**Kick-off: motor lock for the 300 mm pod loader**

Our wafer pod loader needs a motor lock assembly: a motor-driven bolt that slides out to lock, draws back to release, and reports both states. Service technicians will change it whole, with no adjustment on the loader. Volume is 400 a year.

**Duty**
- Withdrawn, the bolt's end stands at most 18 mm beyond the mounting face. Locked, it is at least 10 mm further out, but within 32 mm.
- Each stroke takes under 1 s against 10 N.
- Locked, it holds an 80 N inward push for a minute without current.
- Each signal comes only within 0.5 mm of its end.
- 12 lock-and-release cycles an hour, round the clock, for five years.

**Loader interfaces** (mm; rearward/up from the lower dowel)
- Dowels, 3 diameter: 0/0 and 29.75/28. M5 screws: -10/-4, 14/-4 and 29.75/17.5.
- Bolt opening: 22 square, centred at -12.5/43.3.
- A loader slide runs behind the unit, with up to 20 N on each of two rollers. One is a KR19 track roller (ISO 7063), its ring's middle at 51/30.5, 75 behind the mounting face. The other is upright, 11 diameter, its axis at 29.75 rearward and 39.5 behind the face, touching from 10 below to 3 above the dowel.
- Ribbon socket 2 x 5, 2.54 pitch: reversible 12 V with a current limit settable up to 0.5 A, 5 V logic, two inputs.

**Limits**
- Room, including motion and the unit's own wiring: 125 behind the mounting face, 115 deep, 170 high.
- Mass: 1.2 kg.
- Cleanroom air below the wafers, 10 to 40 °C, wiped with isopropanol. No shed particles.
- Works cost: €600. Tooling: €6,000 in all.

# The design

## What the loads ask

The bolt moves against 10 N but holds 80 N at rest, so the holding load sizes the pieces. I design for 100 N. Five years at 12 cycles an hour is 12 × 8,760 × 5 = 526,000 cycles, which favours rolling contact and switches that touch nothing.

I choose a 12 mm stroke and a 22 mm gear motor: 12 V, 0.28 A, 39 N mm at 230 rpm.

## Holding without current

| Choice | Option | Result |
|---|---|---|
| Drive | Screw | 230 rpm gives 3.8 turns in 1 s, so even a 10 mm stroke needs a 2.6 mm lead. On an 8 mm screw, 6.7 mm at the pitch line, that is about 7°. Greased friction of 0.1 holds only 5.7°, so it can run back. A 12 mm screw would hold, but needs separate stops. |
| | Crank and 14 mm link | Holds at dead centre, but needs two pivots and separate stops. |
| | **Groove cam on a fixed roller** | Same motion; the groove's ends are the stops. |
| Motor | Lying behind the housing | 87 + 51.5 = 138.5 mm behind the face; 125 allowed. |
| | **Standing on top** | About 150 mm high with its leads; 170 allowed. |
| Frame | Fixed motor and cam | Needs a second structure to carry the bolt past the drum. |
| | **Motor and cam on the slide** | One housing carries everything, but the loader's ribbon must move 12 mm. |

The groove has a 14 mm radius and its centre is 6 mm off the drum's axis. Half a turn changes the distance from axle to roller from 20 to 8 mm. At both ends the push passes through the axle.

## Why there is a gear stage

The cam's worst lever is 6.5 mm, so 10 N asks 65 N mm. The motor gives 39. A 12-tooth pinion on a 56-tooth gear raises that to 182 N mm. From stop to stop the drum turns 200°: 2.59 motor-shaft turns, or 0.68 s at 230 rpm.

The gears are module 0.8 on 27.2 mm centres. Twelve teeth would be undercut at 20°, so the pinion is shifted by +0.3 and the gear by -0.3.

## The path of 100 N

- **Guide:** a bought size 12 miniature rail hangs under the housing, and its carriage is fixed to the base. Bolt and roller are 11.5 mm apart sideways: 100 × 11.5 = 1,150 N mm, or 53 N at each end of the 21.7 mm carriage body. They are also 7.7 mm apart in height, which adds 770 N mm, or 35 N. The guide is rated at 2.84 kN.
- **Roller:** three 683 bearings on a 3 mm hardened pin. The load acts 4.5 mm above the post: 450 / 2.65 = 170 MPa.
- **Post:** 7 mm stainless, loaded 30.1 mm above the base: 3,010 / 34 = 89 MPa.
- **Drum:** line contact on 9 mm of acetal gives about 50 MPa. When locked, the load bears on the groove's outer flank, with 13.7 mm of solid material behind it.
- **Axle:** 100 × 9.6 / 12.4 = 77 MPa at its 5 mm tail, even without help from the top plate.

The drum's outer wall is only 1.7 mm thick at the released end. The post therefore runs in a slot in the housing's foot, whose ends catch a knock after 0.2 mm.

## Reading the drum, not the bolt

Near dead centre the bolt hardly moves. A switch on the bolt set at 0.5 mm could report "locked" with the drum some 30° short, where a push can turn it back. A flag on the drum instead cuts one of two optical beams in the last 6° or so. By then the bolt is within 0.05 mm of its end. The 168° vane cannot cut both beams between the stops.

## Materials under 1.2 kg and €6,000 of tooling

A steel base would add about 131 cm³ × 5.15 g/cm³ = 0.7 kg, and a steel drum 0.3 kg. Either breaks the mass limit. Acetal also runs dry on the axle. A casting die for the base alone would use up the tooling money, so the metal pieces made for this unit are cut from bar or sheet.

| Pieces | Material | Process | What it asks of the shape |
|---|---|---|---|
| Base, housing | Aluminium 6061-T6 | Milled; nickel plated, anodised | Round inside corners; seat and shoulder in one set-up |
| Arm | Aluminium 6061-T6 | Square bar, ends faced and drilled; anodised | A stock section |
| End plate | Stainless 303 | Milled, polished | Countersinks from one side |
| Top plate, flag | Stainless 304 | Laser cut; plate's seats machined | Flat blanks |
| Cam | Acetal | Turned, groove milled | Hub drilled in a jig located from bore and groove |
| Gear | Aluminium 7075-T6 | Turned, hobbed | Free run-out for the hob |
| Pinion | Stainless 303 | Turned, broached, hobbed | D bore |
| Axle, cam post, roller pin, standoff | Stainless 303 | Turned | Shoulders or faced ends to seat against |
| Guide roller | Aluminium 6061-T6 | Turned, anodised | Rim and bore in one chucking |
| Board | FR4 | Etched, parts soldered | Copper clear of screw heads |

Motor, guide, track roller, bearings, bushes, switches, connectors, inserts and fasteners are bought.

## The loader's two rollers

The track roller's 20 mm stud passes a 10.5 mm sleeve and the 9.5 mm rear wall. The upright roller sits in a notch of that wall, 0.75 mm proud. Its pin hangs from a 38.8 mm long bore: 20 × 14.7 / 20.8 = 14 MPa with the load at its lowest.

## Wiring that rides along

Motor and board both move with the housing, so the motor leads never flex. Each passes three ferrites. The spare length is folded in a clip on the top plate.

## Order of assembly

1. Press dowels, post, pin and bearings into the base; fit both loader rollers.
2. Fit rail and carriage. Two push screws press the carriage on its shoulder before its own screws are tightened.
3. Press the axle into the housing and add arm and end plate. Lower the housing over the post and screw it to the rail.
4. Lower the drum with the roller in sight. Add flag and gear; one dowel times all three.
5. Fit motor, pinion and top plate as one group, then the board.
6. Solder, tie and clip the leads.

The arm's screw holes have 0.25 mm of play all round, so it is set to a gauge before the end plate covers its screws, and not on the loader.

## Check against the brief

| Target | Verdict |
|---|---|
| Bolt's end, 18 and 32 mm; travel 10 | Met: 16.3 and 28.3 mm; travel 12 |
| Opening 22 mm | Met: arm 19.05 mm square |
| Under 1 s against 10 N | Met by calculation: 0.68 s; about 17 of 39 N mm with friction |
| Hold 80 N for a minute | Metal pieces met at 100 N: 89 MPa in stainless 303, which yields at about 205, and 170 in the hardened pin, at over 1,000; the acetal groove over a minute, and the holding itself, to be tested, see below |
| Signals within 0.5 mm | Met by calculation: 0.05 mm as the signal comes, under 0.2 mm at the drum's stop, plus up to 0.2 mm of play |
| Five years' cycles | To be tested; the motor runs about 200 h |
| Loader's rollers and fixings | Met: centres as asked; the upright roller reaches from 11.2 below to 3.5 above the dowel; at 20 N its pin sees 14 MPa, the track roller's stud 20 × 16.5 / 26.6 = 12 |
| Ribbon: 12 V, 5 V, two inputs | Header and motor fit; the switches' resistors aren't in the model yet, and the board's circuit must be worked out |
| Room 125 x 115 x 170 mm | Met: 112.4 x 100.4 x about 150 |
| Mass 1.2 kg | Met: 1.07 kg |
| 10 to 40 °C | Met by calculation: the drum's 0.08 mm bore play changes by under 0.02, its 0.3 mm end play by under 0.15 |
| Particles, isopropanol | To be tested |
| Change without adjustment | Dowels and gauge provide it; to be tested on first units |
| €600, €6,000 | Not costed; parts, work and tools at 400 a year must be priced before release; stock sections, one acetal drum and no moulds serve them |

Weak spots that stay open:
- If the motor stops just as "locked" appears, the push has a 0.36 mm lever on the drum. Friction in the 3 mm radius bore must then exceed 0.12. Past centre, the push only drives the drum on to its stop, so the loader must run the motor that far.
- 50 MPa on acetal is for moments, not for storage under load; its creep over the minute asked must be worked out and tested.
- With the current limited to 0.28 A, a bolt blocked near its end may see well over the 100 N I design for. The controller needs a time limit and a lower current limit, still to be worked out. As the stroke itself takes about 17 of the motor's 39 N mm, the force near the end may still pass 100 N, so the pieces must be checked for what is left; then this case needs a test.
- The loader's ribbon needs a free loop, and the motor plug must come off before the ribbon is ejected. The buyer is still to be asked about both.
- The guide needs grease yearly, which the buyer hasn't agreed to yet.

design.py (build123d, millimetres) builds the pieces and their assembly, and ends with product, the parts list, where each made piece names the folder of its shop programs. Its other words: bodies: what moves as one, the first standing still; joins: how the copies of a body hold; joints: a tree, each at 0 in the pose drawn; stops: copies that meet at the end of a range; couples: gears, screws, belts and cables; followers: pushed along until they touch; order: each copy with the way it comes from, and how far; show: about six seconds of the product at work; stands: false if it is held, hung or bolted down; mounted: what a wall, door or bench holds; slack: loose by nature, but captive; pushed: stays until it is moved on; part_of: the larger machine; in_place: wound, tied or threaded where it sits; yearly: how many are made in a year; spec: the ratings, loads, sizes and flows of such a product; harnesses: wires and cables with their ends, holds and runs, cut to length. Part 1 of 2:

FILE: design.py
"""Motor lock of a pod loader: a gear motor turns a groove cam on a fixed roller, and so slides its own housing and the lock arm along a guide."""
from math import acos, asin, cos, degrees, pi, radians, sin, tan

from build123d import *


def polar(r, angle, at=(0, 0)):
    return at[0] + r * cos(radians(angle)), at[1] + r * sin(radians(angle))


# Fasteners and stock
M2_CLEAR, M3_CLEAR, M4_CLEAR = 2.4, 3.4, 4.5
M3_BORE, M4_BORE, M3_SINK, SUNK_HEAD = 6, 8, 6.8, 6.72  # counterbores, countersink and its screw head
WASHER_T, SPRING_T, M2_SPRING_T, M4_SPRING_T, M6_WASHER_T, E_CLIP_T = 0.5, 0.8, 0.5, 0.9, 1.6, 0.7
PLATE_T, FLAG_T, BOARD_T = 2.28, 0.76, 1.6

# Guide: miniature profile rail, size 12, hung upside down under the housing
RAIL_L, RAIL_W, RAIL_H, RAIL_X, RAIL_Y = 70, 12, 7.5, -17, 21.5
RAIL_HOLES = [RAIL_X + RAIL_L / 2 + x for x in (-12.5, 12.5)]  # tapped M4 at the standard pitch of 25
GUIDE_H, CARRIAGE_L, CARRIAGE_W, CARRIAGE_H, CARRIAGE_X = 13, 34.7, 27, 10, 19.5
CARRIAGE_HOLES = [(x, y) for x in (-7.5, 7.5) for y in (-10, 10)]

# Base: its right end bolts to the loader
BASE_L, BASE_H, STEP_Y, STEP_R = 87, 19, 21.3, 5
FRONT_L, FRONT_T, FRONT_H = 69, 5, 25
WALL_Y, WALL_T, WALL_H = 63, 9.5, 57  # thinner than the guide roller, which stands proud of its rear face
BASE_W, WALL_MID = WALL_Y + WALL_T, WALL_Y + WALL_T / 2
SEAT_Z, SEAT_L, SEAT_FRONT = 14.5, 38.5, 7.5  # carriage seat
SHOULDER_Y = RAIL_Y + CARRIAGE_W / 2
SHOULDER_L, SHOULDER_T, SHOULDER_H = 33, 6, 22  # a rib that backs the carriage above the push screws
CHANNEL_Y, CHANNEL_R = 31, 6.5
PLAN = [(0, 0), (FRONT_L, 0), (FRONT_L, STEP_Y, STEP_R), (BASE_L, STEP_Y), (BASE_L, BASE_W), (0, BASE_W)]  # x, y, corner radius
DECK_EDGE = [(SEAT_L, SHOULDER_Y, CHANNEL_R), (SEAT_L + SHOULDER_Y - CHANNEL_Y, CHANNEL_Y), (FRONT_L, CHANNEL_Y, CHANNEL_R), (FRONT_L, STEP_Y)]
FRONT_EDGE = [(SEAT_L + SEAT_FRONT - FRONT_T, FRONT_T, CHANNEL_R), (SEAT_L, SEAT_FRONT)]
CARRIAGE_BORE = 5.5  # depth of the counterbores underneath
PUSH_XS, PUSH_Z, PUSH_BORE = (CARRIAGE_X - 7.5, CARRIAGE_X + 7.5), SEAT_Z + CARRIAGE_H / 2, 3.7
NOTCH_X, NOTCH_W, NOTCH_H, NOTCH_Y, NOTCH_R = 47.5, 18, 18.2, 61, 5
SPARE_AT, TRACK_AT, TAP_DEEP = (33, 6.5), (12, 44), 10  # M4 and M8 in the rear wall: x, z
DOWEL_D, DOWEL_L, DOWEL_DEEP, PRESS = 3, 10, 7, 0.02
DOWELS = [(WALL_MID, 41.5), (38, 13.5)]  # y, z
MOUNT_HOLES = [(28, 9.5), (52, 9.5), (WALL_MID, 31)]  # M5: y, z

# Rollers on the rear wall
ROLLER_D, ROLLER_L, ROLLER_BORE, ROLLER_Z = 11, 15.5, 7, 1.9
BUSH_L, BUSH_FLANGE, BUSH_OVER = 6, 0.5, 0.04  # one in each end; it comes oversize for its seat
PIN_HOLE, PIN_D, PIN_HEAD_D, PIN_HEAD_H, PIN_TIP = 6, 5.96, 8.4, 1.2, 2.3
PIN_GROOVE_D, PIN_GROOVE_W = 5, E_CLIP_T + 0.05  # DIN 6799 size 5
PIN_GRIP = WALL_H + M6_WASHER_T - ROLLER_Z + BUSH_FLANGE
TRACK_D, TRACK_W, TRACK_STUD_D, TRACK_STUD, TRACK_THREAD = 19, 11, 8, 20, 10  # KR19 to ISO 7063: the last 10 of its stud are M8
STANDOFF_D, STANDOFF_L, STANDOFF_BORE = 15, TRACK_STUD - WALL_T, 8.1  # a sleeve: the stud passes through it into the wall

# Housing: heights from here on count from its underside
HOUSING_Z = SEAT_Z + GUIDE_H
HOUSING_L, HOUSING_W, HOUSING_H, HOUSING_T = 61.5, 35, 65, 11
TOP_L, CHAMFER_H = 55.5, 6.3
HOUSING_TOP = [(HOUSING_L, HOUSING_H - CHAMFER_H), (TOP_L, HOUSING_H), (0, HOUSING_H)]
LEG_X, FOOT_W, FOOT_T, FOOT_R, RAIL_SHOULDER, RAIL_SINK = 51, 45, 12, 7, 1.5, 5.5
BEAM_Z, GROOVE_W, GROOVE_DEEP = 49.4, 13.6, 3.5
WINDOW_W, WINDOW_R, FLAG_SLOT = 24, 3.5, 4
LEFT_SCREW, RIGHT_SCREW, M3_DEEP = (3.7, 7.5), (51.5, 7.5), 7

# Arm
ARM_A, ARM_L, ARM_Z = 19.05, 38.7, 29.3
ARM_Y = HOUSING_W - ARM_A / 2
ARM_HOLES, ARM_BORE = [(-4, -4), (4, 4)], 17.6  # the play in these holes lets the arm be set to a gauge
END_HOLES = [(-4.5, 4.5), (4.5, -4.5)]
END_T, END_STEP, END_CORNER, END_ROUND = 3.1, 0.8, 2, 1

# Cam: an arc of groove, off centre by half the stroke, runs on a roller that stands on the base
STROKE = 12
THROW = STROKE / 2
AXLE_AT = (25, 37)
CAM_D, CAM_TOP = 50.5, 38.8
CAM_H, CAM_EDGE = 22, 0.3
CAM_Z = CAM_TOP - CAM_H
CAM_TRACK_R, CAM_TRACK_W, CAM_TRACK_DEEP = 14, 7.1, 10
PAST_CENTRE = 10  # the groove's ends stop the cam this many degrees past each dead centre
TRACK_LEAN = degrees(asin(THROW * sin(radians(PAST_CENTRE)) / CAM_TRACK_R))
TRACK_START, TRACK_ARC = PAST_CENTRE + TRACK_LEAN, 180 + 2 * PAST_CENTRE  # clockwise, about the groove's own centre
CAM_BORE, AXLE_D, COLLAR_D, AXLE_HOLE, AXLE_TAIL_L = 6, 5.92, 8, 5, 10
AXLE_TAIL_D = AXLE_HOLE + PRESS
AXLE_SEAT_D, AXLE_SEAT = 5.95, 1  # the axle's end enters the top plate, and so sets the gears' centres
COLLAR_H, AXLE_L = CAM_Z - FOOT_T, HOUSING_H - FOOT_T + AXLE_SEAT
HUB_D, HUB_PCD, HUB_DEEP, SPIGOT_D, END_PLAY = 28, 19, 8.5, 9.95, 0.3
HUB_H, CAM_L = BEAM_Z - FLAG_T / 2 - CAM_Z, HOUSING_H - END_PLAY - CAM_Z
HUB_HOLES, INSERT_D, INSERT_L = [polar(HUB_PCD / 2, a) for a in (0, 120, 240)], 4, 6  # M3 inserts
KEY_AT, KEY_L, KEY_HOLE = polar(HUB_PCD / 2, 180), 20, 3.1  # the gear's dowel drives the cam and times the flag to the groove
FLAG_R, FLAG_ANGLE, FLAG_CORNER, FLAG_HOLE, FLAG_GAP = 31, 84, 1.5, 10.2, 1  # half the vane's angle: between the stops it never cuts both beams

# Cam roller: three ball bearings 683 on a hardened pin, in a post that is pressed into the base up to its collar
BEARING_BORE, BEARING_RING, BEARING_D, BEARING_W, BEARINGS = 3, 4.3, 7, 3, 3
CAM_PIN_AT, CAM_PIN_L = (AXLE_AT[0] + THROW + CAM_TRACK_R, AXLE_AT[1]), 20
CAM_PIN_SEAT = CAM_PIN_L - BEARINGS * BEARING_W
POST_D, POST_TAIL, POST_COLLAR_D, POST_COLLAR_H, POST_NOSE = 7, 16, 9, 5, 0.5
POST_H = HOUSING_Z + CAM_Z + CAM_EDGE - BASE_H
CAM_SLOT_W, OVERRUN = 8, 0.2
CAM_SLOT_L = STROKE + POST_D + 2 * OVERRUN  # the slot's ends take a knock off the groove's thin walls, and keep the rail in its carriage

# Top plate and gear motor; the motor's face has a 14 pilot, a 4 shaft and four M2 on 18
PLATE_W, PLATE_SIDE, PLATE_REAR, PLATE_SLOT = 73, 38, 22, 5
PLATE_TOP = HOUSING_H + PLATE_T
PILOT_D, PILOT_H, SHAFT_D, SHAFT_L = 14, 0.8, 4, 10.5
SHAFT_FLAT, FLAT_L = 3.5, 6  # across the flat, and its length
MOTOR_HOLES = [polar(18 / 2, a) for a in range(45, 360, 90)]
HEAD_D, HEAD_L, NECK_D, NECK_L, CAN_D, CAN_L = 23.8, 30, 21, 9.5, 22, 20
TAG_R, TAG_H, TAG_ANGLE = 6, 1.5, 45  # the minus tag; the plus tag stands opposite

# Gears
MODULE, PRESSURE, SHIFT, BACKLASH, PINION_TEETH, GEAR_TEETH = 0.8, 20, 0.3, 0.06, 12, 56
PINION_D, GEAR_D = MODULE * (PINION_TEETH + 2 + 2 * SHIFT), MODULE * (GEAR_TEETH + 2 - 2 * SHIFT)
PINION_W, PINION_BORE = 4.8, 4.03
PINION_FLAT = SHAFT_FLAT - SHAFT_D + PINION_BORE / 2  # a D bore, as close on the shaft's flat as on its round
PINION_Z = PLATE_TOP - SHAFT_L + FLAT_L - PINION_W  # it seats against the end of the flat
GEAR_W, GEAR_BORE, GEAR_Z = 4, 10, BEAM_Z + FLAG_T / 2
GEAR_H = PINION_Z + GEAR_W - GEAR_Z
GEAR_SINK_D, GEAR_SINK = 6.6, 4.2  # counterbores for screw and spring washer
RATIO = GEAR_TEETH / PINION_TEETH
CENTRES, MESH_ANGLE = MODULE * (PINION_TEETH + GEAR_TEETH) / 2, 120
PINION_TURN = MESH_ANGLE * (1 + RATIO) + 180 + 180 / PINION_TEETH
MOTOR_AT = polar(CENTRES, MESH_ANGLE, AXLE_AT)

# Leads (AWG24), ferrites and ties: angles round the motor, heights over its face
LEAD_D, RED_ANGLE, BLACK_ANGLE, SLEEVE_L = 1.4, -46, -10, 17
BEAD_D, BEAD_L, BEAD_ZS = 7.5, 7.5, (11.5, 19.1, 26.7)
BEAD_R = (HEAD_D + BEAD_D) / 2 + 0.1  # the leads draw them against the gearhead
BEADS = [(*polar(BEAD_R, angle), z) for angle in (RED_ANGLE, BLACK_ANGLE) for z in BEAD_ZS]
TIE_W, TIE_T, TIE_EDGE = 4.8, 1.3, 0.6
UPPER_TIE_Z, UPPER_LEAD_R = 41.3, (CAN_D + LEAD_D) / 2
LOWER_TIE_Z, LOWER_LEAD_R, LOWER_HEAD_TURN = 6.4, (HEAD_D + LEAD_D) / 2 + 0.1, 20
LOWER_GRIP_Z = LOWER_TIE_Z - 1  # it draws the leads against the gearhead's flange
CLIP_D, CLIP_T, CLIP_W, CLIP_REACH, CLIP_HOLE = 4.5, 1.2, 10, 9.5, 4.4  # its loop closes on three passes of both leads
CLIP_Z = CLIP_D / 2 + CLIP_T

# Sensor board: x and height, counted from midway between the two beams
BOARD_L, BOARD_H, BOARD_LEFT, BOARD_LOW = 74.5, 43.2, -50, -26
BOARD_HOLE, BOARD_SCREWS = 3.2, [(x, z) for x in (-17, 17) for z in (-13.6, 11.4)]
SENSORS = [(-6, 0), (6, 0)]
SENSOR_ROW = 8.13 / 2
SENSOR_PINS = [*[(x, -SENSOR_ROW) for x in (1.27, -1.27)], *[(x, SENSOR_ROW) for x in (-1.9, 0, 1.9)]]  # OPB971: anode, cathode; supply, output, ground
HEADER_AT, HEADER_PINS = (-46.1, -7.8), [(x * 1.27, z * 2.54) for z in range(-2, 3) for x in (-1, 1)]  # IEC 60603-13: odd pins beside the key way
HEADER_HOLE, HEADER_HOLES = 2.7, [(0, -14), (0, 14)]
SOCKET_AT, SOCKET_PINS = (-42.2, 13.4), [(x * 3.96, 0) for x in (1.5, 0.5, -0.5, -1.5)]
PIN_FIELDS = [*[(at, SENSOR_PINS, 0.8) for at in SENSORS], (HEADER_AT, HEADER_PINS, 1), (SOCKET_AT, SOCKET_PINS, 1.7)]
SOCKET_L, SOCKET_T, PLUG_W, PLUG_H, PLUG_ENTRY, LEAD_OUT = 15.8, 3.2, 8.4, 17, 12, 1.2

UP, DOWN = (Align.CENTER, Align.CENTER, Align.MIN), (Align.CENTER, Align.CENTER, Align.MAX)
SOLDER_SIDE = Plane.XY.rotated((180, 0, 0))  # the board and its parts, drawn as seen from the front


def toothed(teeth, shift):
    """Outline of an involute spur gear, with a tooth on +x."""
    alpha, pitch = radians(PRESSURE), MODULE * teeth / 2
    base, tip, root = pitch * cos(alpha), pitch + MODULE * (1 + shift), pitch - MODULE * (1.25 - shift)
    start = max(base, root)

    def half(r):
        roll = acos(min(1, base / r))
        return degrees((pi / 2 + 2 * shift * tan(alpha) - BACKLASH / MODULE) / teeth + tan(alpha) - alpha - tan(roll) + roll)

    radii = [start + (tip - start) * k for k in (0, 0.15, 0.4, 0.7, 1)]
    with BuildSketch() as outline:
        with BuildLine():
            for n in range(teeth):
                a, b = n * 360 / teeth, (n + 1) * 360 / teeth
                for side in (-1, 1):
                    Spline([polar(r, a + side * half(r)) for r in radii])
                    if root < base:
                        Line(polar(root, a + side * half(base)), polar(base, a + side * half(base)))
                RadiusArc(polar(tip, a - half(tip)), polar(tip, a + half(tip)), -tip)
                RadiusArc(polar(root, a + half(root)), polar(root, b - half(root)), -root)
        make_face()
    return outline.sketch


def rounded(*points):
    """A polygon; a third number rounds that corner."""
    with BuildSketch() as shape:
        Polygon(*[p[:2] for p in points], align=None)
        for x, y, r in [p for p in points if len(p) == 3]:
            fillet(shape.vertices().sort_by_distance((x, y, 0))[0], r)
    return shape.sketch


def make_base():
    with BuildPart() as base:
        extrude(rounded(*PLAN), SEAT_Z)
        extrude(rounded((0, SHOULDER_Y), *DECK_EDGE, *PLAN[3:]), BASE_H)  # deck, with the carriage's shoulder and the rail's channel
        with Locations((0, SHOULDER_Y)):
            Box(SHOULDER_L, SHOULDER_T, SHOULDER_H, align=Align.MIN)
        extrude(rounded(*PLAN[:2], (FRONT_L, FRONT_T), *FRONT_EDGE, (0, SEAT_FRONT)), FRONT_H)  # front wall
        with Locations((0, WALL_Y)):
            Box(BASE_L, WALL_T, WALL_H, align=Align.MIN)
        with BuildSketch():  # roller notch
            with Locations((NOTCH_X, BASE_W)):
                RectangleRounded(NOTCH_W, 2 * (BASE_W - NOTCH_Y), NOTCH_R)
        extrude(amount=NOTCH_H, mode=Mode.SUBTRACT)
        with Locations((NOTCH_X, WALL_MID)):
            Hole(PIN_HOLE / 2)
        with Locations(CAM_PIN_AT):
            Hole(POST_D / 2)
        with Locations(*[Location((CARRIAGE_X + x, RAIL_Y + y, 0), (180, 0, 0)) for x, y in CARRIAGE_HOLES]):
            CounterBoreHole(M3_CLEAR / 2, M3_BORE / 2, CARRIAGE_BORE, SEAT_Z)
        with Locations(Plane.XZ), Locations(*[(x, PUSH_Z) for x in PUSH_XS]):
            CounterBoreHole(3 / 2, M3_BORE / 2, PUSH_BORE, SEAT_FRONT)
        for at, thread, deep in (SPARE_AT, 4, TAP_DEEP), (TRACK_AT, TRACK_STUD_D, WALL_T):
            with Locations(Plane.XZ.offset(-BASE_W)), Locations(at):
                Hole(thread / 2, deep)
        with Locations(Plane.YZ.offset(BASE_L)):
            with Locations(*DOWELS):
                Hole((DOWEL_D - PRESS) / 2, DOWEL_DEEP)
            with Locations(*MOUNT_HOLES):
                Hole(5 / 2, TAP_DEEP)
    return base.part


def make_housing():
    with BuildPart() as housing:
        with BuildSketch(Plane.XZ):
            Polygon((0, 0), (HOUSING_L, 0), *HOUSING_TOP, align=None)
        extrude(amount=-HOUSING_W)
        with BuildSketch(Plane.XZ.offset(-HOUSING_T)):  # room for cam and gear
            add(rounded((0, FOOT_T), (LEG_X, FOOT_T, FOOT_R), (LEG_X, HOUSING_H), (0, HOUSING_H)))
        extrude(amount=-HOUSING_W, mode=Mode.SUBTRACT)
        Box(HOUSING_L, FOOT_W, FOOT_T, align=Align.MIN)
        with Locations((0, RAIL_Y + RAIL_W / 2, -RAIL_SHOULDER)):  # shoulder for the rail
            Box(HOUSING_L, FOOT_W - RAIL_Y - RAIL_W / 2, RAIL_SHOULDER, align=Align.MIN)
        with Locations((HOUSING_L / 2, 0, BEAM_Z)):  # groove over the board's tracks
            Box(HOUSING_L, 2 * GROOVE_DEEP, GROOVE_W, mode=Mode.SUBTRACT)
        with BuildSketch(Plane.XZ):  # window for the sensors
            with Locations((AXLE_AT[0], BEAM_Z)):
                RectangleRounded(WINDOW_W, GROOVE_W, WINDOW_R)
        extrude(amount=-HOUSING_T, mode=Mode.SUBTRACT)
        with Locations((*AXLE_AT, BEAM_Z)):  # slot for the flag
            Cylinder(FLAG_R + FLAG_GAP, FLAG_SLOT, mode=Mode.SUBTRACT)
        with BuildSketch():  # slot for the cam post
            with Locations((CAM_PIN_AT[0] - THROW, CAM_PIN_AT[1])):
                SlotOverall(CAM_SLOT_L, CAM_SLOT_W)
        extrude(amount=CAM_Z, both=True, mode=Mode.SUBTRACT)
        with Locations(AXLE_AT):
            Hole(AXLE_HOLE / 2, FOOT_T)
        with Locations(*[(x, RAIL_Y, FOOT_T) for x in RAIL_HOLES]):
            CounterBoreHole(M4_CLEAR / 2, M4_BORE / 2, RAIL_SINK, FOOT_T)
        with Locations(Plane.XY.offset(HOUSING_H)), Locations(LEFT_SCREW, RIGHT_SCREW):
            Hole(3 / 2, M3_DEEP)
        with Locations(Plane.XZ), Locations((AXLE_AT[0], BEAM_Z)), Locations(*BOARD_SCREWS):
            Hole(3 / 2, HOUSING_T)
        with Locations(Plane.YZ.offset(HOUSING_L)), Locations((ARM_Y, ARM_Z)), Locations(*ARM_HOLES):
            Hole(4 / 2, HOUSING_L - LEG_X)
    return housing.part


def make_arm():
    with BuildPart() as arm:
        Box(ARM_A, ARM_A, ARM_L, align=UP)
        with Locations((0, 0, ARM_L)):
            with Locations(*ARM_HOLES):
                CounterBoreHole(M4_CLEAR / 2, M4_BORE / 2, ARM_BORE)
            with Locations(*END_HOLES):
                Hole(3 / 2, M3_DEEP + 1)
    return arm.part


def make_end_plate():
    with BuildPart() as plate:
        with BuildSketch(Plane.XY.offset(END_STEP)):
            RectangleRounded(ARM_A, ARM_A, END_CORNER)
        extrude(amount=END_T - END_STEP)
        fillet(plate.edges().group_by(Axis.Z)[-1], END_ROUND)
        with BuildSketch():
            RectangleRounded(ARM_A - 2 * END_STEP, ARM_A - 2 * END_STEP, END_CORNER - END_STEP)
        extrude(amount=END_STEP)
        with Locations((0, 0, END_T)), Locations(*END_HOLES):
            CounterSinkHole(M3_CLEAR / 2, M3_SINK / 2, counter_sink_angle=90)
    return plate.part


def make_top_plate():
    with BuildPart() as plate:
        with BuildSketch():
            Polygon((0, 0), (TOP_L, 0), (TOP_L, PLATE_SIDE), (PLATE_REAR, PLATE_W), (0, PLATE_W), align=None)
            with Locations(MOTOR_AT):
                Circle(PILOT_D / 2 + 0.025, mode=Mode.SUBTRACT)
                Rectangle(PLATE_SLOT, PLATE_W, align=(Align.CENTER, Align.MIN), mode=Mode.SUBTRACT)
        extrude(amount=PLATE_T)
        with Locations(MOTOR_AT), Locations(*MOTOR_HOLES):
            Hole(M2_CLEAR / 2)
        with Locations(LEFT_SCREW, RIGHT_SCREW, AXLE_AT):
            Hole(M3_CLEAR / 2)
        with Locations(AXLE_AT):
            Hole(AXLE_SEAT_D / 2, AXLE_SEAT)
    return plate.part


def make_axle():
    with BuildPart() as axle:
        Cylinder(AXLE_TAIL_D / 2, AXLE_TAIL_L, align=DOWN)
        Cylinder(COLLAR_D / 2, COLLAR_H, align=UP)
        Cylinder(AXLE_D / 2, AXLE_L, align=UP)
        ends = axle.edges().filter_by(GeomType.CIRCLE).sort_by(Axis.Z)
        chamfer([ends[0], ends[-1]], 0.3)
        with Locations((0, 0, AXLE_L)):
            Hole(3 / 2, M3_DEEP)
    return axle.part


def make_cam_post():
    with BuildPart() as post:
        Cylinder((POST_D + PRESS) / 2, POST_TAIL, align=DOWN)
        Cylinder(POST_COLLAR_D / 2, POST_COLLAR_H, align=UP)
        Cylinder(POST_D / 2, POST_H - POST_NOSE, align=UP)
        ends = post.edges().filter_by(GeomType.CIRCLE).sort_by(Axis.Z)
        chamfer([ends[0], ends[-1]], 0.3)
        Cylinder(BEARING_RING / 2, POST_H, align=UP)  # the nose bears on the inner ring only
        with Locations((0, 0, POST_H)):
            Hole((BEARING_BORE - PRESS) / 2, CAM_PIN_SEAT)
    return post.part


def make_cam():
    with BuildPart() as cam:
        Cylinder(CAM_D / 2, CAM_H, align=UP)
        with BuildSketch():
            with BuildLine(mode=Mode.PRIVATE):
                track = CenterArc((THROW, 0), CAM_TRACK_R, TRACK_START, -TRACK_ARC)
            SlotArc(track, CAM_TRACK_W)
        extrude(amount=CAM_TRACK_DEEP, mode=Mode.SUBTRACT)
        levels = cam.edges().group_by(Axis.Z)
        chamfer(levels[0] + levels[-1], CAM_EDGE)
        with Locations((0, 0, CAM_H)):
            Cylinder(HUB_D / 2, HUB_H - CAM_H, align=UP)
            Cylinder(SPIGOT_D / 2, CAM_L - CAM_H, align=UP)
        Hole(CAM_BORE / 2)
        for d, points in (INSERT_D, HUB_HOLES), (KEY_HOLE, [KEY_AT]):
            with Locations((0, 0, HUB_H)), Locations(*points):
                Hole(d / 2, HUB_DEEP)
    return cam.part


def make_flag():
    with BuildPart() as flag:
        with BuildSketch() as vane:
            with BuildLine():
                edge = CenterArc((0, 0), FLAG_R, -FLAG_ANGLE, 2 * FLAG_ANGLE)
                Polyline(edge @ 1, (0, 0), edge @ 0)
            make_face()
            fillet(vane.vertices().group_by(Axis.X)[-1], FLAG_CORNER)
            Circle(HUB_D / 2)
        extrude(amount=FLAG_T)
        Hole(FLAG_HOLE / 2)
        with Locations(*HUB_HOLES):
            Hole(M3_CLEAR / 2)
        with Locations(KEY_AT):
            Hole(KEY_HOLE / 2)
    return flag.part


def make_gear():
    with BuildPart() as gear:
        with BuildSketch(Plane.XY.offset(GEAR_H)):
            add(toothed(GEAR_TEETH, -SHIFT))
        extrude(amount=-GEAR_W)
        Cylinder(HUB_D / 2, GEAR_H, align=UP)
        Hole(GEAR_BORE / 2)
        with Locations((0, 0, GEAR_H)), Locations(*HUB_HOLES):
            CounterBoreHole(M3_CLEAR / 2, GEAR_SINK_D / 2, GEAR_SINK)
        with Locations(KEY_AT):
            Hole((DOWEL_D - PRESS) / 2)
    return gear.part


def make_pinion():
    with BuildPart() as pinion:
        extrude(toothed(PINION_TEETH, SHIFT), PINION_W)
        with BuildSketch():
            Circle(PINION_BORE / 2)
            split(bisect_by=Plane.YZ.offset(PINION_FLAT), keep=Keep.BOTTOM)
        extrude(amount=PINION_W, mode=Mode.SUBTRACT)
    return pinion.part


def make_guide_roller():
    with BuildPart() as roller:
        Cylinder(ROLLER_D / 2, ROLLER_L, align=UP)
        chamfer(roller.edges().filter_by(GeomType.CIRCLE), 0.4)
        Hole(ROLLER_BORE / 2)
    return roller.part


def make_roller_pin():
    with BuildPart() as pin:
        Cylinder(PIN_HEAD_D / 2, PIN_HEAD_H, align=DOWN)
        Cylinder(PIN_D / 2, PIN_GRIP + PIN_TIP, align=UP)
        chamfer(pin.edges().group_by(Axis.Z)[-1], 0.4)
        with BuildSketch(Plane.XY.offset(PIN_GRIP)):
            Circle(PIN_D)
            Circle(PIN_GROOVE_D / 2, mode=Mode.SUBTRACT)
        extrude(amount=PIN_GROOVE_W, mode=Mode.SUBTRACT)
    return pin.part


def make_standoff():
    with BuildPart() as standoff:
        Cylinder(STANDOFF_D / 2, STANDOFF_L, align=UP)
        Hole(STANDOFF_BORE / 2)
    return standoff.part


def make_board():
    with BuildPart() as board:
        with BuildSketch(SOLDER_SIDE):
            with Locations((BOARD_LEFT, BOARD_LOW)):
                Rectangle(BOARD_L, BOARD_H, align=Align.MIN)
            for at, points, d in [((0, 0), BOARD_SCREWS, BOARD_HOLE), (HEADER_AT, HEADER_HOLES, HEADER_HOLE), *PIN_FIELDS]:
                with Locations(at), Locations(*points):
                    Circle(d / 2, mode=Mode.SUBTRACT)
        extrude(amount=-BOARD_T)
    return board.part


# Bought parts

def rail_bar(length, play):
    w, h = RAIL_W / 2 + play, RAIL_H
    with BuildPart() as bar:
        with BuildSketch(Plane.YZ):
            Polygon((0, 0), (0, -h - play), (w - 0.3, -h - play), (w, 0.3 - h), (w, -6.3), (w - 1, -5.4), (w - 1, -4.6), (w, -3.7), (w, -0.3), (w - 0.3, 0), align=None)
            mirror(about=Plane.YZ)
        extrude(amount=length / 2, both=True)
    return bar.part


def make_rail():
    with BuildPart() as rail:
        add(rail_bar(RAIL_L, 0))
        with Locations(*[(x - RAIL_X - RAIL_L / 2, 0) for x in RAIL_HOLES]):
            Hole(4 / 2)
    return rail.part


def make_carriage():
    with BuildPart() as carriage:
        Box(21.7, CARRIAGE_W, CARRIAGE_H, align=UP)
        with Locations((0, 0, 0.5)):  # end caps
            Box(CARRIAGE_L, CARRIAGE_W - 1, CARRIAGE_H - 0.5, align=UP)
        add(Pos(0, 0, GUIDE_H) * rail_bar(CARRIAGE_L, 0.05), mode=Mode.SUBTRACT)
        with Locations(*CARRIAGE_HOLES):
            Hole(3 / 2, 3.5)
    return carriage.part


def make_gearhead():
    with BuildPart() as head:
        Cylinder(PILOT_D / 2, PILOT_H, align=DOWN)
        Cylinder(NECK_D / 2, NECK_L, align=UP)
        with Locations((0, 0, 2)):
            Cylinder(HEAD_D / 2 - 0.5, 2, align=UP)
        with Locations((0, 0, NECK_L)):
            Cylinder(HEAD_D / 2, HEAD_L - NECK_L, align=UP)
        with Locations(*MOTOR_HOLES):
            Hole(2 / 2, 4)
        Hole(SHAFT_D / 2 + 0.03, 6)
    return head.part


def make_motor_can():
    with BuildPart() as can:
        Cylinder(CAN_D / 2, CAN_L - 4.5, align=UP)
        chamfer(can.edges().group_by(Axis.Z)[-1], 0.6)
        Cylinder(CAN_D / 2 - 1, CAN_L, align=UP)
        fillet(can.edges().group_by(Axis.Z)[-1], 0.5)
        with Locations((0, 0, CAN_L)):
            Cylinder(3.5, 0.6, align=UP)  # rear bearing
            with PolarLocations(TAG_R, 2, TAG_ANGLE):
                Box(0.4, 1.6, TAG_H, align=UP)  # solder tags
    return can.part


def make_motor_shaft():
    with BuildPart() as shaft:
        with Locations((0, 0, -SHAFT_L)):
            Cylinder(SHAFT_D / 2, SHAFT_L + 6, align=UP)
        chamfer(shaft.edges().group_by(Axis.Z)[0], 0.3)
        with Locations((SHAFT_FLAT, 0, -SHAFT_L)):
            Box(SHAFT_D, SHAFT_D, FLAT_L, align=UP, mode=Mode.SUBTRACT)
    return shaft.part


def make_track_stud():
    with BuildPart() as stud:
        Cylinder(TRACK_STUD_D / 2, TRACK_STUD, align=DOWN)
        Cylinder(5, TRACK_W, align=UP)
        Cylinder(TRACK_D / 2 - 1.3, 1.5, align=UP)
        with Locations((0, 0, TRACK_W + 0.5)):
            Cylinder(TRACK_D / 2 - 1.3, 1.5, align=DOWN)
            Hole(2.5, 2.5)  # oil hole
            Box(9, 1.2, 3, rotation=(0, 0, -55), mode=Mode.SUBTRACT)  # driver slot
    return stud.part


def make_track_ring():
    with BuildPart() as ring:
        with Locations((0, 0, 0.5)):
            Cylinder(TRACK_D / 2, TRACK_W, align=UP)
        chamfer(ring.edges().filter_by(GeomType.CIRCLE), 0.5)
        Hole(5.03)
        with Locations((0, 0, 0), (0, 0, TRACK_W + 0.5)):
            Hole(TRACK_D / 2 - 1.1, 1.55)
    return ring.part


def make_outer_ring():
    with BuildPart() as ring:
        add(make_washer(BEARING_RING + 0.1, BEARING_D, BEARING_W))
        with Locations((0, 0, 0), (0, 0, BEARING_W)):  # the shields lie below the faces
            Hole(BEARING_D / 2 - 0.65, 0.3)
    return ring.part


def make_insert():
    with BuildPart() as insert:
        Cylinder(INSERT_D / 2, INSERT_L, align=DOWN)
        Hole(3 / 2)
    return insert.part


def make_bush():
    with BuildPart() as bush:
        Cylinder(ROLLER_D / 2, BUSH_FLANGE, align=UP)
        Cylinder((ROLLER_BORE + BUSH_OVER) / 2, BUSH_L - BUSH_FLANGE, align=DOWN)
        Hole(PIN_HOLE / 2 + 0.02)
    return bush.part


def leads_of(points, size):
    """A board part's square leads, from its seat through the board."""
    with BuildPart() as leads:
        with Locations(SOLDER_SIDE), Locations(*points):
            Box(size, size, BOARD_T + LEAD_OUT, align=UP)
    return leads.solids()


def make_sensor():
    with BuildPart() as sensor:
        Box(6.4, 12.3, 10.8, align=UP)
        with Locations((0, 0, 3)):
            Box(6.4, 3.2, 10, align=UP, mode=Mode.SUBTRACT)
        add(leads_of(SENSOR_PINS, 0.45))
    return sensor.part


def make_header():
    with BuildPart() as header:
        Box(8.6, 32, 11, align=UP)
        with Locations((0, 0, 4)):
            Box(6.4, 17.8, 7, align=UP, mode=Mode.SUBTRACT)
            with Locations((-4, 0)):
                Box(2, 4.2, 7, align=UP, mode=Mode.SUBTRACT)  # key way
            with Locations(*HEADER_PINS):
                Box(0.64, 0.64, 6, align=UP)
        for side, swing in (-1, 0), (1, 25):
            with Locations(Location((0, side * 13, 9), (-side * swing, 0, 0))):
                Box(5.5, 3, 15, align=UP)
                with Locations((0, -side * 0.6, 15)):
                    Box(5.5, 5.5, 2, align=DOWN)
                    with GridLocations(0, 0.9, 1, 5):  # ribbed thumb grip
                        Box(5.5, 0.4, 0.6, mode=Mode.SUBTRACT)
        with Locations(*HEADER_HOLES):
            Hole(1.1, 5)
        add(leads_of(HEADER_PINS, 0.64))
    return header.part


def make_socket():
    with BuildPart() as socket:
        Box(SOCKET_L, 7.6, SOCKET_T, align=UP)
        with Locations(*SOCKET_PINS):
            Box(1.14, 1.14, SOCKET_T + 10, align=UP)
        add(leads_of(SOCKET_PINS, 1.14))
    return socket.part


def make_plug():
    with BuildPart() as plug:
        Box(SOCKET_L, PLUG_W, PLUG_H, align=UP)
        with Locations(*SOCKET_PINS):
            Box(1.1, 1.1, 11, align=UP, mode=Mode.SUBTRACT)  # sprung contacts
            with Locations((0, -PLUG_W / 2, PLUG_ENTRY)):  # wire entries
                Box(2, 4, 2, mode=Mode.SUBTRACT)
            with Locations((0, 2.4, PLUG_H)):  # contact windows
                Box(2.4, 1.8, 3, mode=Mode.SUBTRACT)
            with Locations((0, -3.3, PLUG_H)):  # the cover's latch slots
                Box(2.4, 0.6, 3, mode=Mode.SUBTRACT)
    return plug.part


def make_ferrite():
    with BuildPart() as bead:
        Cylinder(BEAD_D / 2, BEAD_L, align=UP)
        chamfer(bead.edges().filter_by(GeomType.CIRCLE), 0.3)
        Hole(1.2)
    return bead.part


def make_tie(d, lead_r, head_turn=0):
    r, over = d / 2, lead_r + LEAD_D / 2
    lean = degrees(acos(r / over))
    with BuildSketch() as bundle:  # the motor with both leads on it
        Circle(r)
        Polygon((0, 0), polar(r, RED_ANGLE - 3 - lean), *[polar(over, a) for a in (RED_ANGLE - 3, RED_ANGLE + 6, BLACK_ANGLE - 6, BLACK_ANGLE + 3)],
                polar(r, BLACK_ANGLE + 3 + lean), align=None)
    with BuildPart() as head:  # ratchet head
        Box(8, 4.2, 7.9)
        fillet(head.edges(), 1.3)
        with Locations((0, -2.1)):  # its mouth, with the tail cut flush
            Box(3.4, 2, TIE_W + 0.4, mode=Mode.SUBTRACT)
            with Locations((0.8, 0)):
                Box(TIE_T, 1.2, TIE_W, align=(Align.CENTER, Align.MIN, Align.CENTER))
        with Locations((0, 2.6)):
            Box(7, 4, TIE_W)
    with BuildPart() as tie:
        extrude(offset(bundle.sketch, TIE_T, mode=Mode.PRIVATE), TIE_W / 2, both=True)
        extrude(bundle.sketch, TIE_W, both=True, mode=Mode.SUBTRACT)
        fillet(tie.edges(Select.LAST).filter_by(Plane.XY), TIE_EDGE)  # the leads bend over these edges
        add(Rot(0, 0, head_turn) * Pos(0, -r - 3.6) * head.part)
        extrude(bundle.sketch, TIE_W, both=True, mode=Mode.SUBTRACT)
    return tie.part


def make_lead_clip():
    with BuildPart() as clip:
        with BuildSketch():
            Circle(CLIP_W / 2)
            Rectangle(CLIP_W, CLIP_REACH, align=(Align.CENTER, Align.MIN))
        extrude(amount=2 * CLIP_T)
        Hole(CLIP_HOLE / 2)
        with Locations(Location((0, CLIP_REACH, CLIP_Z), (0, 90, 0))):
            Cylinder(CLIP_D / 2 + CLIP_T, CLIP_W)
            Hole(CLIP_D / 2)
        with Locations((0, 0, CLIP_T)):  # the two legs part here
            Box(CLIP_W, 2 * CLIP_REACH, 0.04, align=UP, mode=Mode.SUBTRACT)
    return clip.part


def make_screw(d, length, head_d, head_h, key, sunk=False):
    with BuildPart() as screw:
        Cylinder(d / 2, length, align=DOWN)
        chamfer(screw.edges().group_by(Axis.Z)[0], d / 8)
        if sunk:
            Cone(d / 2, head_d / 2, head_h, align=DOWN)
        else:
            Cylinder(head_d / 2, head_h, align=UP)
            chamfer(screw.edges().group_by(Axis.Z)[-1], d / 10)
        with BuildSketch(Plane.XY.offset(0 if sunk else head_h)):
            RegularPolygon(key / 2, 6, major_radius=False)
        extrude(amount=-0.55 * head_h, mode=Mode.SUBTRACT)
    return screw.part


def make_pan_screw():
    with BuildPart() as screw:
        Cylinder(1, 6, align=DOWN)
        Cylinder(2, 1.6, align=UP)
        fillet(screw.edges().group_by(Axis.Z)[-1], 0.8)
        with Locations((0, 0, 1.6)), PolarLocations(0, 2, angular_range=180):
            Box(2, 0.5, 1.8, mode=Mode.SUBTRACT)
    return screw.part


def make_washer(bore, outside, t, split=0):
    with BuildPart() as washer:
        Cylinder(outside / 2, t, align=UP)
        Hole(bore / 2)
        if split:
            Box(outside, split, 2 * t, align=(Align.MIN, Align.CENTER, Align.CENTER), mode=Mode.SUBTRACT)
    return washer.part


def make_e_clip():
    with BuildPart() as clip:
        add(make_washer(PIN_GROOVE_D, 11, E_CLIP_T, 4.1))
        with PolarLocations(3, 2, 115, 260):
            Cylinder(1.1, 2, mode=Mode.SUBTRACT)
    return clip.part


def make_dowel(d, length):
    with BuildPart() as dowel:
        Cylinder(d / 2, length, align=UP)
        chamfer(dowel.edges().filter_by(GeomType.CIRCLE), d / 10)
    return dowel.part

if __name__ == "__main__":
    slide, over = Pos(0, 0, HOUSING_Z), Rot(180, 0, 0)
    rotor, plate = slide * Pos(AXLE_AT), slide * Pos(0, 0, PLATE_TOP)
    motor, guide, roller = plate * Pos(MOTOR_AT), Pos(CARRIAGE_X, RAIL_Y), Pos(NOTCH_X, WALL_MID)
    arm = slide * Plane.YZ.offset(HOUSING_L).location * Pos(ARM_Y, ARM_Z)
    face = slide * Plane.XZ.location * Pos(AXLE_AT[0], BEAM_Z)  # the housing's front, behind the board
    track = Location((TRACK_AT[0], BASE_W, TRACK_AT[1]), (-90, 0, 0))
    under_heads = [*[face * Pos(*p, BOARD_T + WASHER_T) for p in BOARD_SCREWS], plate * Pos(AXLE_AT), plate * Pos(RIGHT_SCREW)]
    clip_top = plate * Pos(*LEFT_SCREW, 2 * CLIP_T)
    in_gear = [rotor * Pos(*p, GEAR_Z + GEAR_H - GEAR_SINK) for p in HUB_HOLES]
    in_foot = [slide * Pos(x, RAIL_Y, FOOT_T - RAIL_SINK) for x in RAIL_HOLES]
    in_arm = [arm * Pos(*p, ARM_L - ARM_BORE) for p in ARM_HOLES]
    post = Pos(*CAM_PIN_AT, BASE_H)
    on_pin = [post * Pos(0, 0, POST_H + n * BEARING_W) for n in range(BEARINGS)]
    under_motor = [motor * Pos(*p, -PLATE_T) * over for p in MOTOR_HOLES]
    m3x5, m3x8, m3x10, m3x12, m3x16 = [make_screw(3, length, 5.5, 3, 2.5) for length in (5, 8, 10, 12, 16)]
    m4x14, m4x30 = [make_screw(4, length, 7, 4, 3) for length in (14, 30)]
    sunk8, sunk_by = make_screw(3, 8, SUNK_HEAD, 1.86, 2, sunk=True), (M3_SINK - SUNK_HEAD) / 2
    washer, spring_washer, motor_washer = make_washer(3.2, 7, WASHER_T), make_washer(3.1, 6.2, SPRING_T, 0.3), make_washer(2.1, 4.4, M2_SPRING_T, 0.2)
    m4_washer, insert, bush = make_washer(4.1, 7.6, M4_SPRING_T, 0.3), make_insert(), make_bush()
    inner_ring, outer_ring = make_washer(BEARING_BORE, BEARING_RING, BEARING_W), make_outer_ring()
    sensor, ferrite, pan_screw, dowel = make_sensor(), make_ferrite(), make_pan_screw(), make_dowel(DOWEL_D, DOWEL_L)

    assembly = Compound(children=[
        make_base(),  # Base-1
        *[Plane.YZ.offset(BASE_L - DOWEL_DEEP) * Pos(p) * dowel for p in DOWELS],  # Dowel
        post * make_cam_post(),  # Cam post-1
        post * Pos(0, 0, POST_H - CAM_PIN_SEAT) * make_dowel(BEARING_BORE, CAM_PIN_L),  # Cam pin-1
        *[place * inner_ring for place in on_pin],  # Cam roller inner ring
        *[place * outer_ring for place in on_pin],  # Cam roller outer ring
        roller * Pos(0, 0, ROLLER_Z) * make_guide_roller(),  # Guide roller-1
        roller * Pos(0, 0, ROLLER_Z + ROLLER_L) * bush,  # Bush-1
        roller * Pos(0, 0, ROLLER_Z) * over * bush,  # Bush-2
        roller * Pos(0, 0, ROLLER_Z - BUSH_FLANGE) * make_roller_pin(),  # Roller pin-1
        roller * Pos(0, 0, WALL_H) * make_washer(6.4, 12, M6_WASHER_T),  # Pin washer-1
        roller * Location((0, 0, WALL_H + M6_WASHER_T), (0, 0, 90)) * make_e_clip(),  # E-clip-1
        track * make_standoff(),  # Standoff-1
        track * Pos(0, 0, STANDOFF_L) * make_track_stud(),  # Track roller stud-1
        track * Pos(0, 0, STANDOFF_L) * make_track_ring(),  # Track roller ring-1
        guide * Pos(0, 0, SEAT_Z) * make_carriage(),  # Carriage-1
        *[guide * Pos(*p, CARRIAGE_BORE) * over * m3x12 for p in CARRIAGE_HOLES],  # Carriage screw
        *[Location((x, RAIL_Y - CARRIAGE_W / 2 - 5, PUSH_Z), (90, 0, 0)) * m3x5 for x in PUSH_XS],  # Push screw
        slide * Pos(RAIL_X + RAIL_L / 2, RAIL_Y) * make_rail(),  # Rail-1
        slide * make_housing(),  # Housing-1
        *[place * m4_washer for place in in_foot + in_arm],  # Lock washer
        *[place * Pos(0, 0, M4_SPRING_T) * m4x14 for place in in_foot],  # Rail screw
        arm * make_arm(),  # Arm-1
        *[place * Pos(0, 0, M4_SPRING_T) * m4x30 for place in in_arm],  # Arm screw
        arm * Pos(0, 0, ARM_L) * make_end_plate(),  # End plate-1
        *[arm * Pos(*p, ARM_L + END_T - sunk_by) * sunk8 for p in END_HOLES],  # End screw
        rotor * Pos(0, 0, FOOT_T) * make_axle(),  # Axle-1
        rotor * Pos(0, 0, CAM_Z) * make_cam(),  # Cam-1
        *[rotor * Pos(*p, CAM_Z + HUB_H) * insert for p in HUB_HOLES],  # Insert
        rotor * Pos(0, 0, CAM_Z + HUB_H) * make_flag(),  # Flag-1
        rotor * Pos(0, 0, GEAR_Z) * make_gear(),  # Gear-1
        rotor * Pos(*KEY_AT, GEAR_Z + GEAR_H - KEY_L) * make_dowel(DOWEL_D, KEY_L),  # Gear dowel-1
        *[place * Pos(0, 0, SPRING_T) * m3x16 for place in in_gear],  # Gear screw
        slide * Pos(0, 0, HOUSING_H) * make_top_plate(),  # Top plate-1
        motor * make_gearhead(),  # Gearhead-1
        motor * Pos(0, 0, HEAD_L) * make_motor_can(),  # Motor-1
        motor * Rot(0, 0, PINION_TURN) * make_motor_shaft(),  # Motor shaft-1
        slide * Location((*MOTOR_AT, PINION_Z), (0, 0, PINION_TURN)) * make_pinion(),  # Pinion-1
        *[place * motor_washer for place in under_motor],  # Motor washer
        *[place * Pos(0, 0, M2_SPRING_T) * pan_screw for place in under_motor],  # Motor screw
        face * Pos(0, 0, BOARD_T) * over * make_board(),  # Board-1
        *[face * Pos(p) * over * sensor for p in SENSORS],  # Sensor
        face * Pos(HEADER_AT) * over * make_header(),  # Host header-1
        face * Pos(SOCKET_AT) * over * make_socket(),  # Motor header-1
        face * Pos(*SOCKET_AT, -SOCKET_T) * over * make_plug(),  # Motor plug-1
        *[face * Pos(*p, BOARD_T) * washer for p in BOARD_SCREWS],  # Washer
        *[place * spring_washer for place in [*under_heads, clip_top, *in_gear]],  # Spring washer
        *[place * Pos(0, 0, SPRING_T) * m3x8 for place in under_heads],  # Screw
        clip_top * Pos(0, 0, SPRING_T) * m3x10,  # Clip screw-1
        plate * Pos(LEFT_SCREW) * make_lead_clip(),  # Lead clip-1
        motor * Pos(0, 0, LOWER_TIE_Z) * make_tie(NECK_D, LOWER_LEAD_R, LOWER_HEAD_TURN),  # Lower tie-1
        motor * Pos(0, 0, UPPER_TIE_Z) * make_tie(CAN_D, UPPER_LEAD_R),  # Upper tie-1
        *[motor * Pos(p) * ferrite for p in BEADS],  # Ferrite
    ])


def copies(name, count, first=1):
    return [f"{name}-{n}" for n in range(first, first + count)]


def made(folder, material, finish, **more):
    return {"folder": folder, "material": material, "finish": finish, **more}


def bought(name, material, finish, grams, **more):
    return {"bought": name, "material": material, "finish": finish, "grams": grams, **more}


def thread(d, pitch, points, start, end, male=False):
    return [{"male": male, "d": d, "pitch": pitch, "from": [*p, start], "to": [*p, end]} for p in points]


def put(names, way, travel, **more):
    return {"put": names if isinstance(names, list) else [names], "from": way, "travel": travel, **more}


def on_motor(x, y, z):
    return [MOTOR_AT[0] + x, MOTOR_AT[1] + y, HOUSING_Z + PLATE_TOP + z]


def in_clip(x, y, z):
    return [LEFT_SCREW[0] + x, LEFT_SCREW[1] + CLIP_REACH + y, HOUSING_Z + PLATE_TOP + CLIP_Z + z]


def motor_tag(angle, out):
    return {"on": "Motor-1", "by": "solder", "at": on_motor(*polar(TAG_R, angle), HEAD_L + CAN_L + TAG_H), "out": out}


def tie_holds(name, tie, r, z):
    return {f"{lead} {name}": {"by": tie, "after": tie, "at": on_motor(*polar(r, angle), z), "along": BELOW}
            for lead, angle in [("red", RED_ANGLE), ("black", BLACK_ANGLE)]}


def lead_runs(lead, angle, arch, to_upper, to_lower, to_clip, hank):
    """A motor lead: sleeved at its tag, then under the upper tie, through three ferrites, under the lower tie, and folded into the clip."""
    ferrites = [on_motor(*polar(BEAD_R, angle), z) for z in (BEAD_ZS[-1] + BEAD_L, BEAD_ZS[0])]
    return [{"via": [f"{lead} tag", SLEEVE_L, *[on_motor(*p) for p in arch], f"{lead} sleeve"], "cover": "shrink"},
            [f"{lead} sleeve", to_upper, f"{lead} upper tie", to_lower, *ferrites, f"{lead} lower tie"],
            {"via": [f"{lead} lower tie", to_clip, *[in_clip(*p) for p in hank], "clip"], "dressed": True}]


GUIDE = "miniature profile rail and carriage 12, stainless, rail 70 long, tapped M4, 2.84 kN"
MOTOR = "coreless dc gear motor 22 mm, 21:1, 12 V, 0.28 A, 230 rpm, 0.039 N m"
TRACK_ROLLER = "stud track roller KR19, ISO 7063, 19 x 11, sealed, slotted head, stud M8 x 20"
TIE = "cable tie 4.8 x 200, nylon, 220 N"
ALUMINIUM, STAINLESS = "aluminium 6061-T6", "stainless steel 303"
INNER_RINGS, OUTER_RINGS = copies("Cam roller inner ring", BEARINGS), copies("Cam roller outer ring", BEARINGS)
MOTOR_RANGE = [-(180 + PAST_CENTRE) * RATIO, PAST_CENTRE * RATIO]  # the host reverses the motor for each stroke
TOP, BELOW, LEFT, RIGHT, FRONT, REAR = [0, 0, 1], [0, 0, -1], [-1, 0, 0], [1, 0, 0], [0, -1, 0], [0, 1, 0]

# Wiring: motor, clip and board all ride on the slide, so no lead crosses a joint. The ribbon for the host header belongs to the loader.
MOTOR_AMPS = 0.28
RED_ARCH, BLACK_ARCH = [(-6.5, -10, 50), (-2.5, -13.5, 46.5)], [(10.5, 5, 53), (13.5, -0.5, 49)]  # the sleeves, over the motor's rim
# Spare length lies in a hank. Its corners count from the middle of the clip's loop; the rows are the way there, the left bight and the right one.
# The bights are opened to the wire's least bend radius
LANE = LEAD_D / 2  # in the loop the leads lie two wide and three high
RED_HANK = [(17.5, 28, -2.5), (12.5, 14, 3.5), (14.5, LANE, -LEAD_D),
            (-7.5, LANE, -LEAD_D), (-8, 8.5, -1.5), (-16, 7.5, -0.5), (-15, -LANE, -LEAD_D),
            (14.5, -LANE, -LEAD_D), (16, -7.5, 5), (7.5, -10.5, 1.5), (7.5, -LANE, 0)]
BLACK_HANK = [(21, 34, -2.5), (18.5, 25, -2.7), (12.5, 8, -2.5), (9, LANE, LEAD_D),
              (-7.5, LANE, LEAD_D), (-8, 8.5, 0), (-16, 7.5, 2), (-14.5, -LANE, 4), (-6, -LANE, LEAD_D),
              (8, -LANE, LEAD_D), (9.5, -7.5, 3.5), (17.5, -7, 1), (16, LANE, 0)]
TO_PLUG = [(-6.5, 0, 0), (-14, -4, 0), (-25.5, -2, 6)]
MOTOR_LEADS = {
    "name": "Motor leads", "after": "Ferrite-6",
    "ends": {
        "red tag": motor_tag(TAG_ANGLE + 180, [-0.6, -0.8, 0.1]), "black tag": motor_tag(TAG_ANGLE, [0.8, 0.3, 0.5]),
        "J2": {"on": "Motor header-1", "drawn": "Motor plug-1", "by": "KK 396 4", "after": "Motor plug-1", "out": TOP, "row": LEFT,
               "at": [AXLE_AT[0] + SOCKET_AT[0], SOCKET_T + PLUG_ENTRY, HOUSING_Z + BEAM_Z + SOCKET_AT[1] + PLUG_W / 2]},
    },
    "holds": {
        "red sleeve": {"at": on_motor(0.4, -13.4, 46.4), "along": [1, 0.2, 0]},
        "black sleeve": {"at": on_motor(12.3, -1.4, 46.1), "along": [-0.3, -0.3, -0.9]},
        **tie_holds("upper tie", "Upper tie-1", UPPER_LEAD_R, UPPER_TIE_Z),
        **tie_holds("lower tie", "Lower tie-1", LOWER_LEAD_R, LOWER_GRIP_Z),
        "clip": {"by": "Lead clip-1", "after": "Lead clip-1", "at": in_clip(0, 0, 0), "along": LEFT},
    },
    "runs": [
        *lead_runs("red", RED_ANGLE, RED_ARCH, 12.5, 39, 135, RED_HANK), *lead_runs("black", BLACK_ANGLE, BLACK_ARCH, 5, 39, 137, BLACK_HANK),
        {"via": ["clip", 32, *[in_clip(*p) for p in TO_PLUG], "J2"], "dressed": True},  # long enough to pull the plug with the clip shut
    ],
    "wires": [["MOTOR_A", "J2.3", "red tag.1", "AWG24 red", MOTOR_AMPS], ["MOTOR_B", "J2.4", "black tag.1", "AWG24 black", MOTOR_AMPS]],
}

product = {
    "name": "Motor lock assembly of a wafer pod loader",
    "yearly": 400,
    "part_of": "300 mm wafer pod load port",
    "stands": False,
    "mounted": ["Base-1"],
    "pieces": {
        "Base": made("base", ALUMINIUM, "nickel"),
        "Housing": made("housing", ALUMINIUM, "matt anodised aluminium"),
        "Arm": made("arm", ALUMINIUM, "matt anodised aluminium"),
        "End plate": made("end_plate", STAINLESS, "polished stainless steel"),
        "Top plate": made("top_plate", "stainless steel 304", "polished stainless steel"),
        "Axle": made("axle", STAINLESS, "stainless steel"),
        "Cam post": made("cam_post", STAINLESS, "stainless steel"),
        "Cam": made("cam", "acetal (POM)", "#5a4a3c plastic"),
        "Flag": made("flag", "stainless steel 304", "stainless steel"),
        "Gear": made("gear", "aluminium 7075-T6", "matt anodised aluminium"),  # its teeth stay bare, and run in a film of cleanroom grease (PFPE)
        "Pinion": made("pinion", STAINLESS, "stainless steel"),
        "Guide roller": made("guide_roller", ALUMINIUM, "matt anodised aluminium"),
        "Roller pin": made("roller_pin", STAINLESS, "stainless steel"),
        "Standoff": made("standoff", STAINLESS, "stainless steel"),
        "Board": made("board", "FR4", "#14452c plastic"),
        "Rail": bought(GUIDE, "stainless steel 440C", "ground steel", 44, threads=thread(4, 0.7, [(x - RAIL_X - RAIL_L / 2, 0) for x in RAIL_HOLES], 0, -RAIL_H)),
        "Carriage": bought(GUIDE, "stainless steel 440C", "ground steel", 34, threads=thread(3, 0.5, CARRIAGE_HOLES, 0, 3.5)),
        "Gearhead": bought(MOTOR, "steel and plastic", "black plastic", 25, threads=thread(2, 0.4, MOTOR_HOLES, 0, 4)),
        "Motor": bought(MOTOR, "zinc steel", "brass", 55),  # its can is yellow-passivated zinc plate
        "Motor shaft": bought(MOTOR, "steel C45", "steel", 2),
        "Track roller stud": bought(TRACK_ROLLER, "bearing steel", "blackened steel", 17, threads=thread(TRACK_STUD_D, 1.25, [(0, 0)], TRACK_THREAD - TRACK_STUD, -TRACK_STUD, male=True)),
        "Track roller ring": bought(TRACK_ROLLER, "bearing steel", "blackened steel", 13),
        "Bush": bought("flanged plain bush 6 x 7 x 6, flange 11, plastic", "filled pa6 with solid lubricant", "black plastic", 0.2),
        "Cam pin": bought("hardened dowel pin 3 m6 x 20, stainless steel, ISO 8734", "stainless steel 420", "ground steel", 1.1),
        "Insert": {"bought": "INSERT M3x6", "finish": "brass"},
        "Dowel": {"bought": "ISO2338 3x10", "finish": "stainless steel"},
        "Sensor": bought("slotted optical switch OPB971N51, open-collector logic output, 3.2 mm slot, 5 V", "PC", "black plastic", 0.8),
        "Host header": bought("latching ribbon header 2 x 5, 2.54 mm, straight", "PBT-GF30", "black plastic", 4),
        "Motor header": bought("pin header 1 x 4, 3.96 mm, straight, KK 396", "PA6", "white plastic", 1.5),
        "Motor plug": bought("wire plug 1 x 4, 3.96 mm, KK 396, insulation displacement for AWG24, with strain relief cover", "PA6", "white plastic", 2.5),
        "Ferrite": bought("ferrite bead 7.5 x 2.4 x 7.5", "ferrite", "#55585a plastic", 1.4),
        "Lower tie": bought(TIE, "pa66", "natural white nylon", 0.7, flexible=True),
        "Upper tie": bought(TIE, "pa66", "natural white nylon", 0.7, flexible=True),
        "Lead clip": bought("nylon P-clip 4.5 mm, 10 wide, M4, black", "pa6", "black plastic", 0.5, flexible=True),
        "Spring washer": bought("spring lock washer M3, DIN 127 B, 3.1 x 6.2 x 0.8", "stainless steel", "stainless steel", 0.11),
        "Lock washer": bought("spring lock washer M4, DIN 127 B, 4.1 x 7.6 x 0.9", "stainless steel", "stainless steel", 0.18),
        "Motor washer": bought("spring lock washer M2, DIN 127 B, 2.1 x 4.4 x 0.5", "stainless steel", "stainless steel", 0.03),
        **{name: {"bought": size, "finish": "stainless steel"} for name, size in {
            "Screw": "ISO4762 M3x8", "Clip screw": "ISO4762 M3x10", "Push screw": "ISO4762 M3x5", "Carriage screw": "ISO4762 M3x12",
            "Rail screw": "ISO4762 M4x14", "Arm screw": "ISO4762 M4x30", "End screw": "ISO10642 M3x8", "Gear screw": "ISO4762 M3x16",
            "Motor screw": "ISO7045 M2x6", "Washer": "ISO7089 M3", "Pin washer": "ISO7089 M6", "E-clip": "DIN6799 5",
            "Gear dowel": "ISO2338 3x20", "Cam roller inner ring": "BEARING 683", "Cam roller outer ring": "BEARING 683"}.items()},
    },
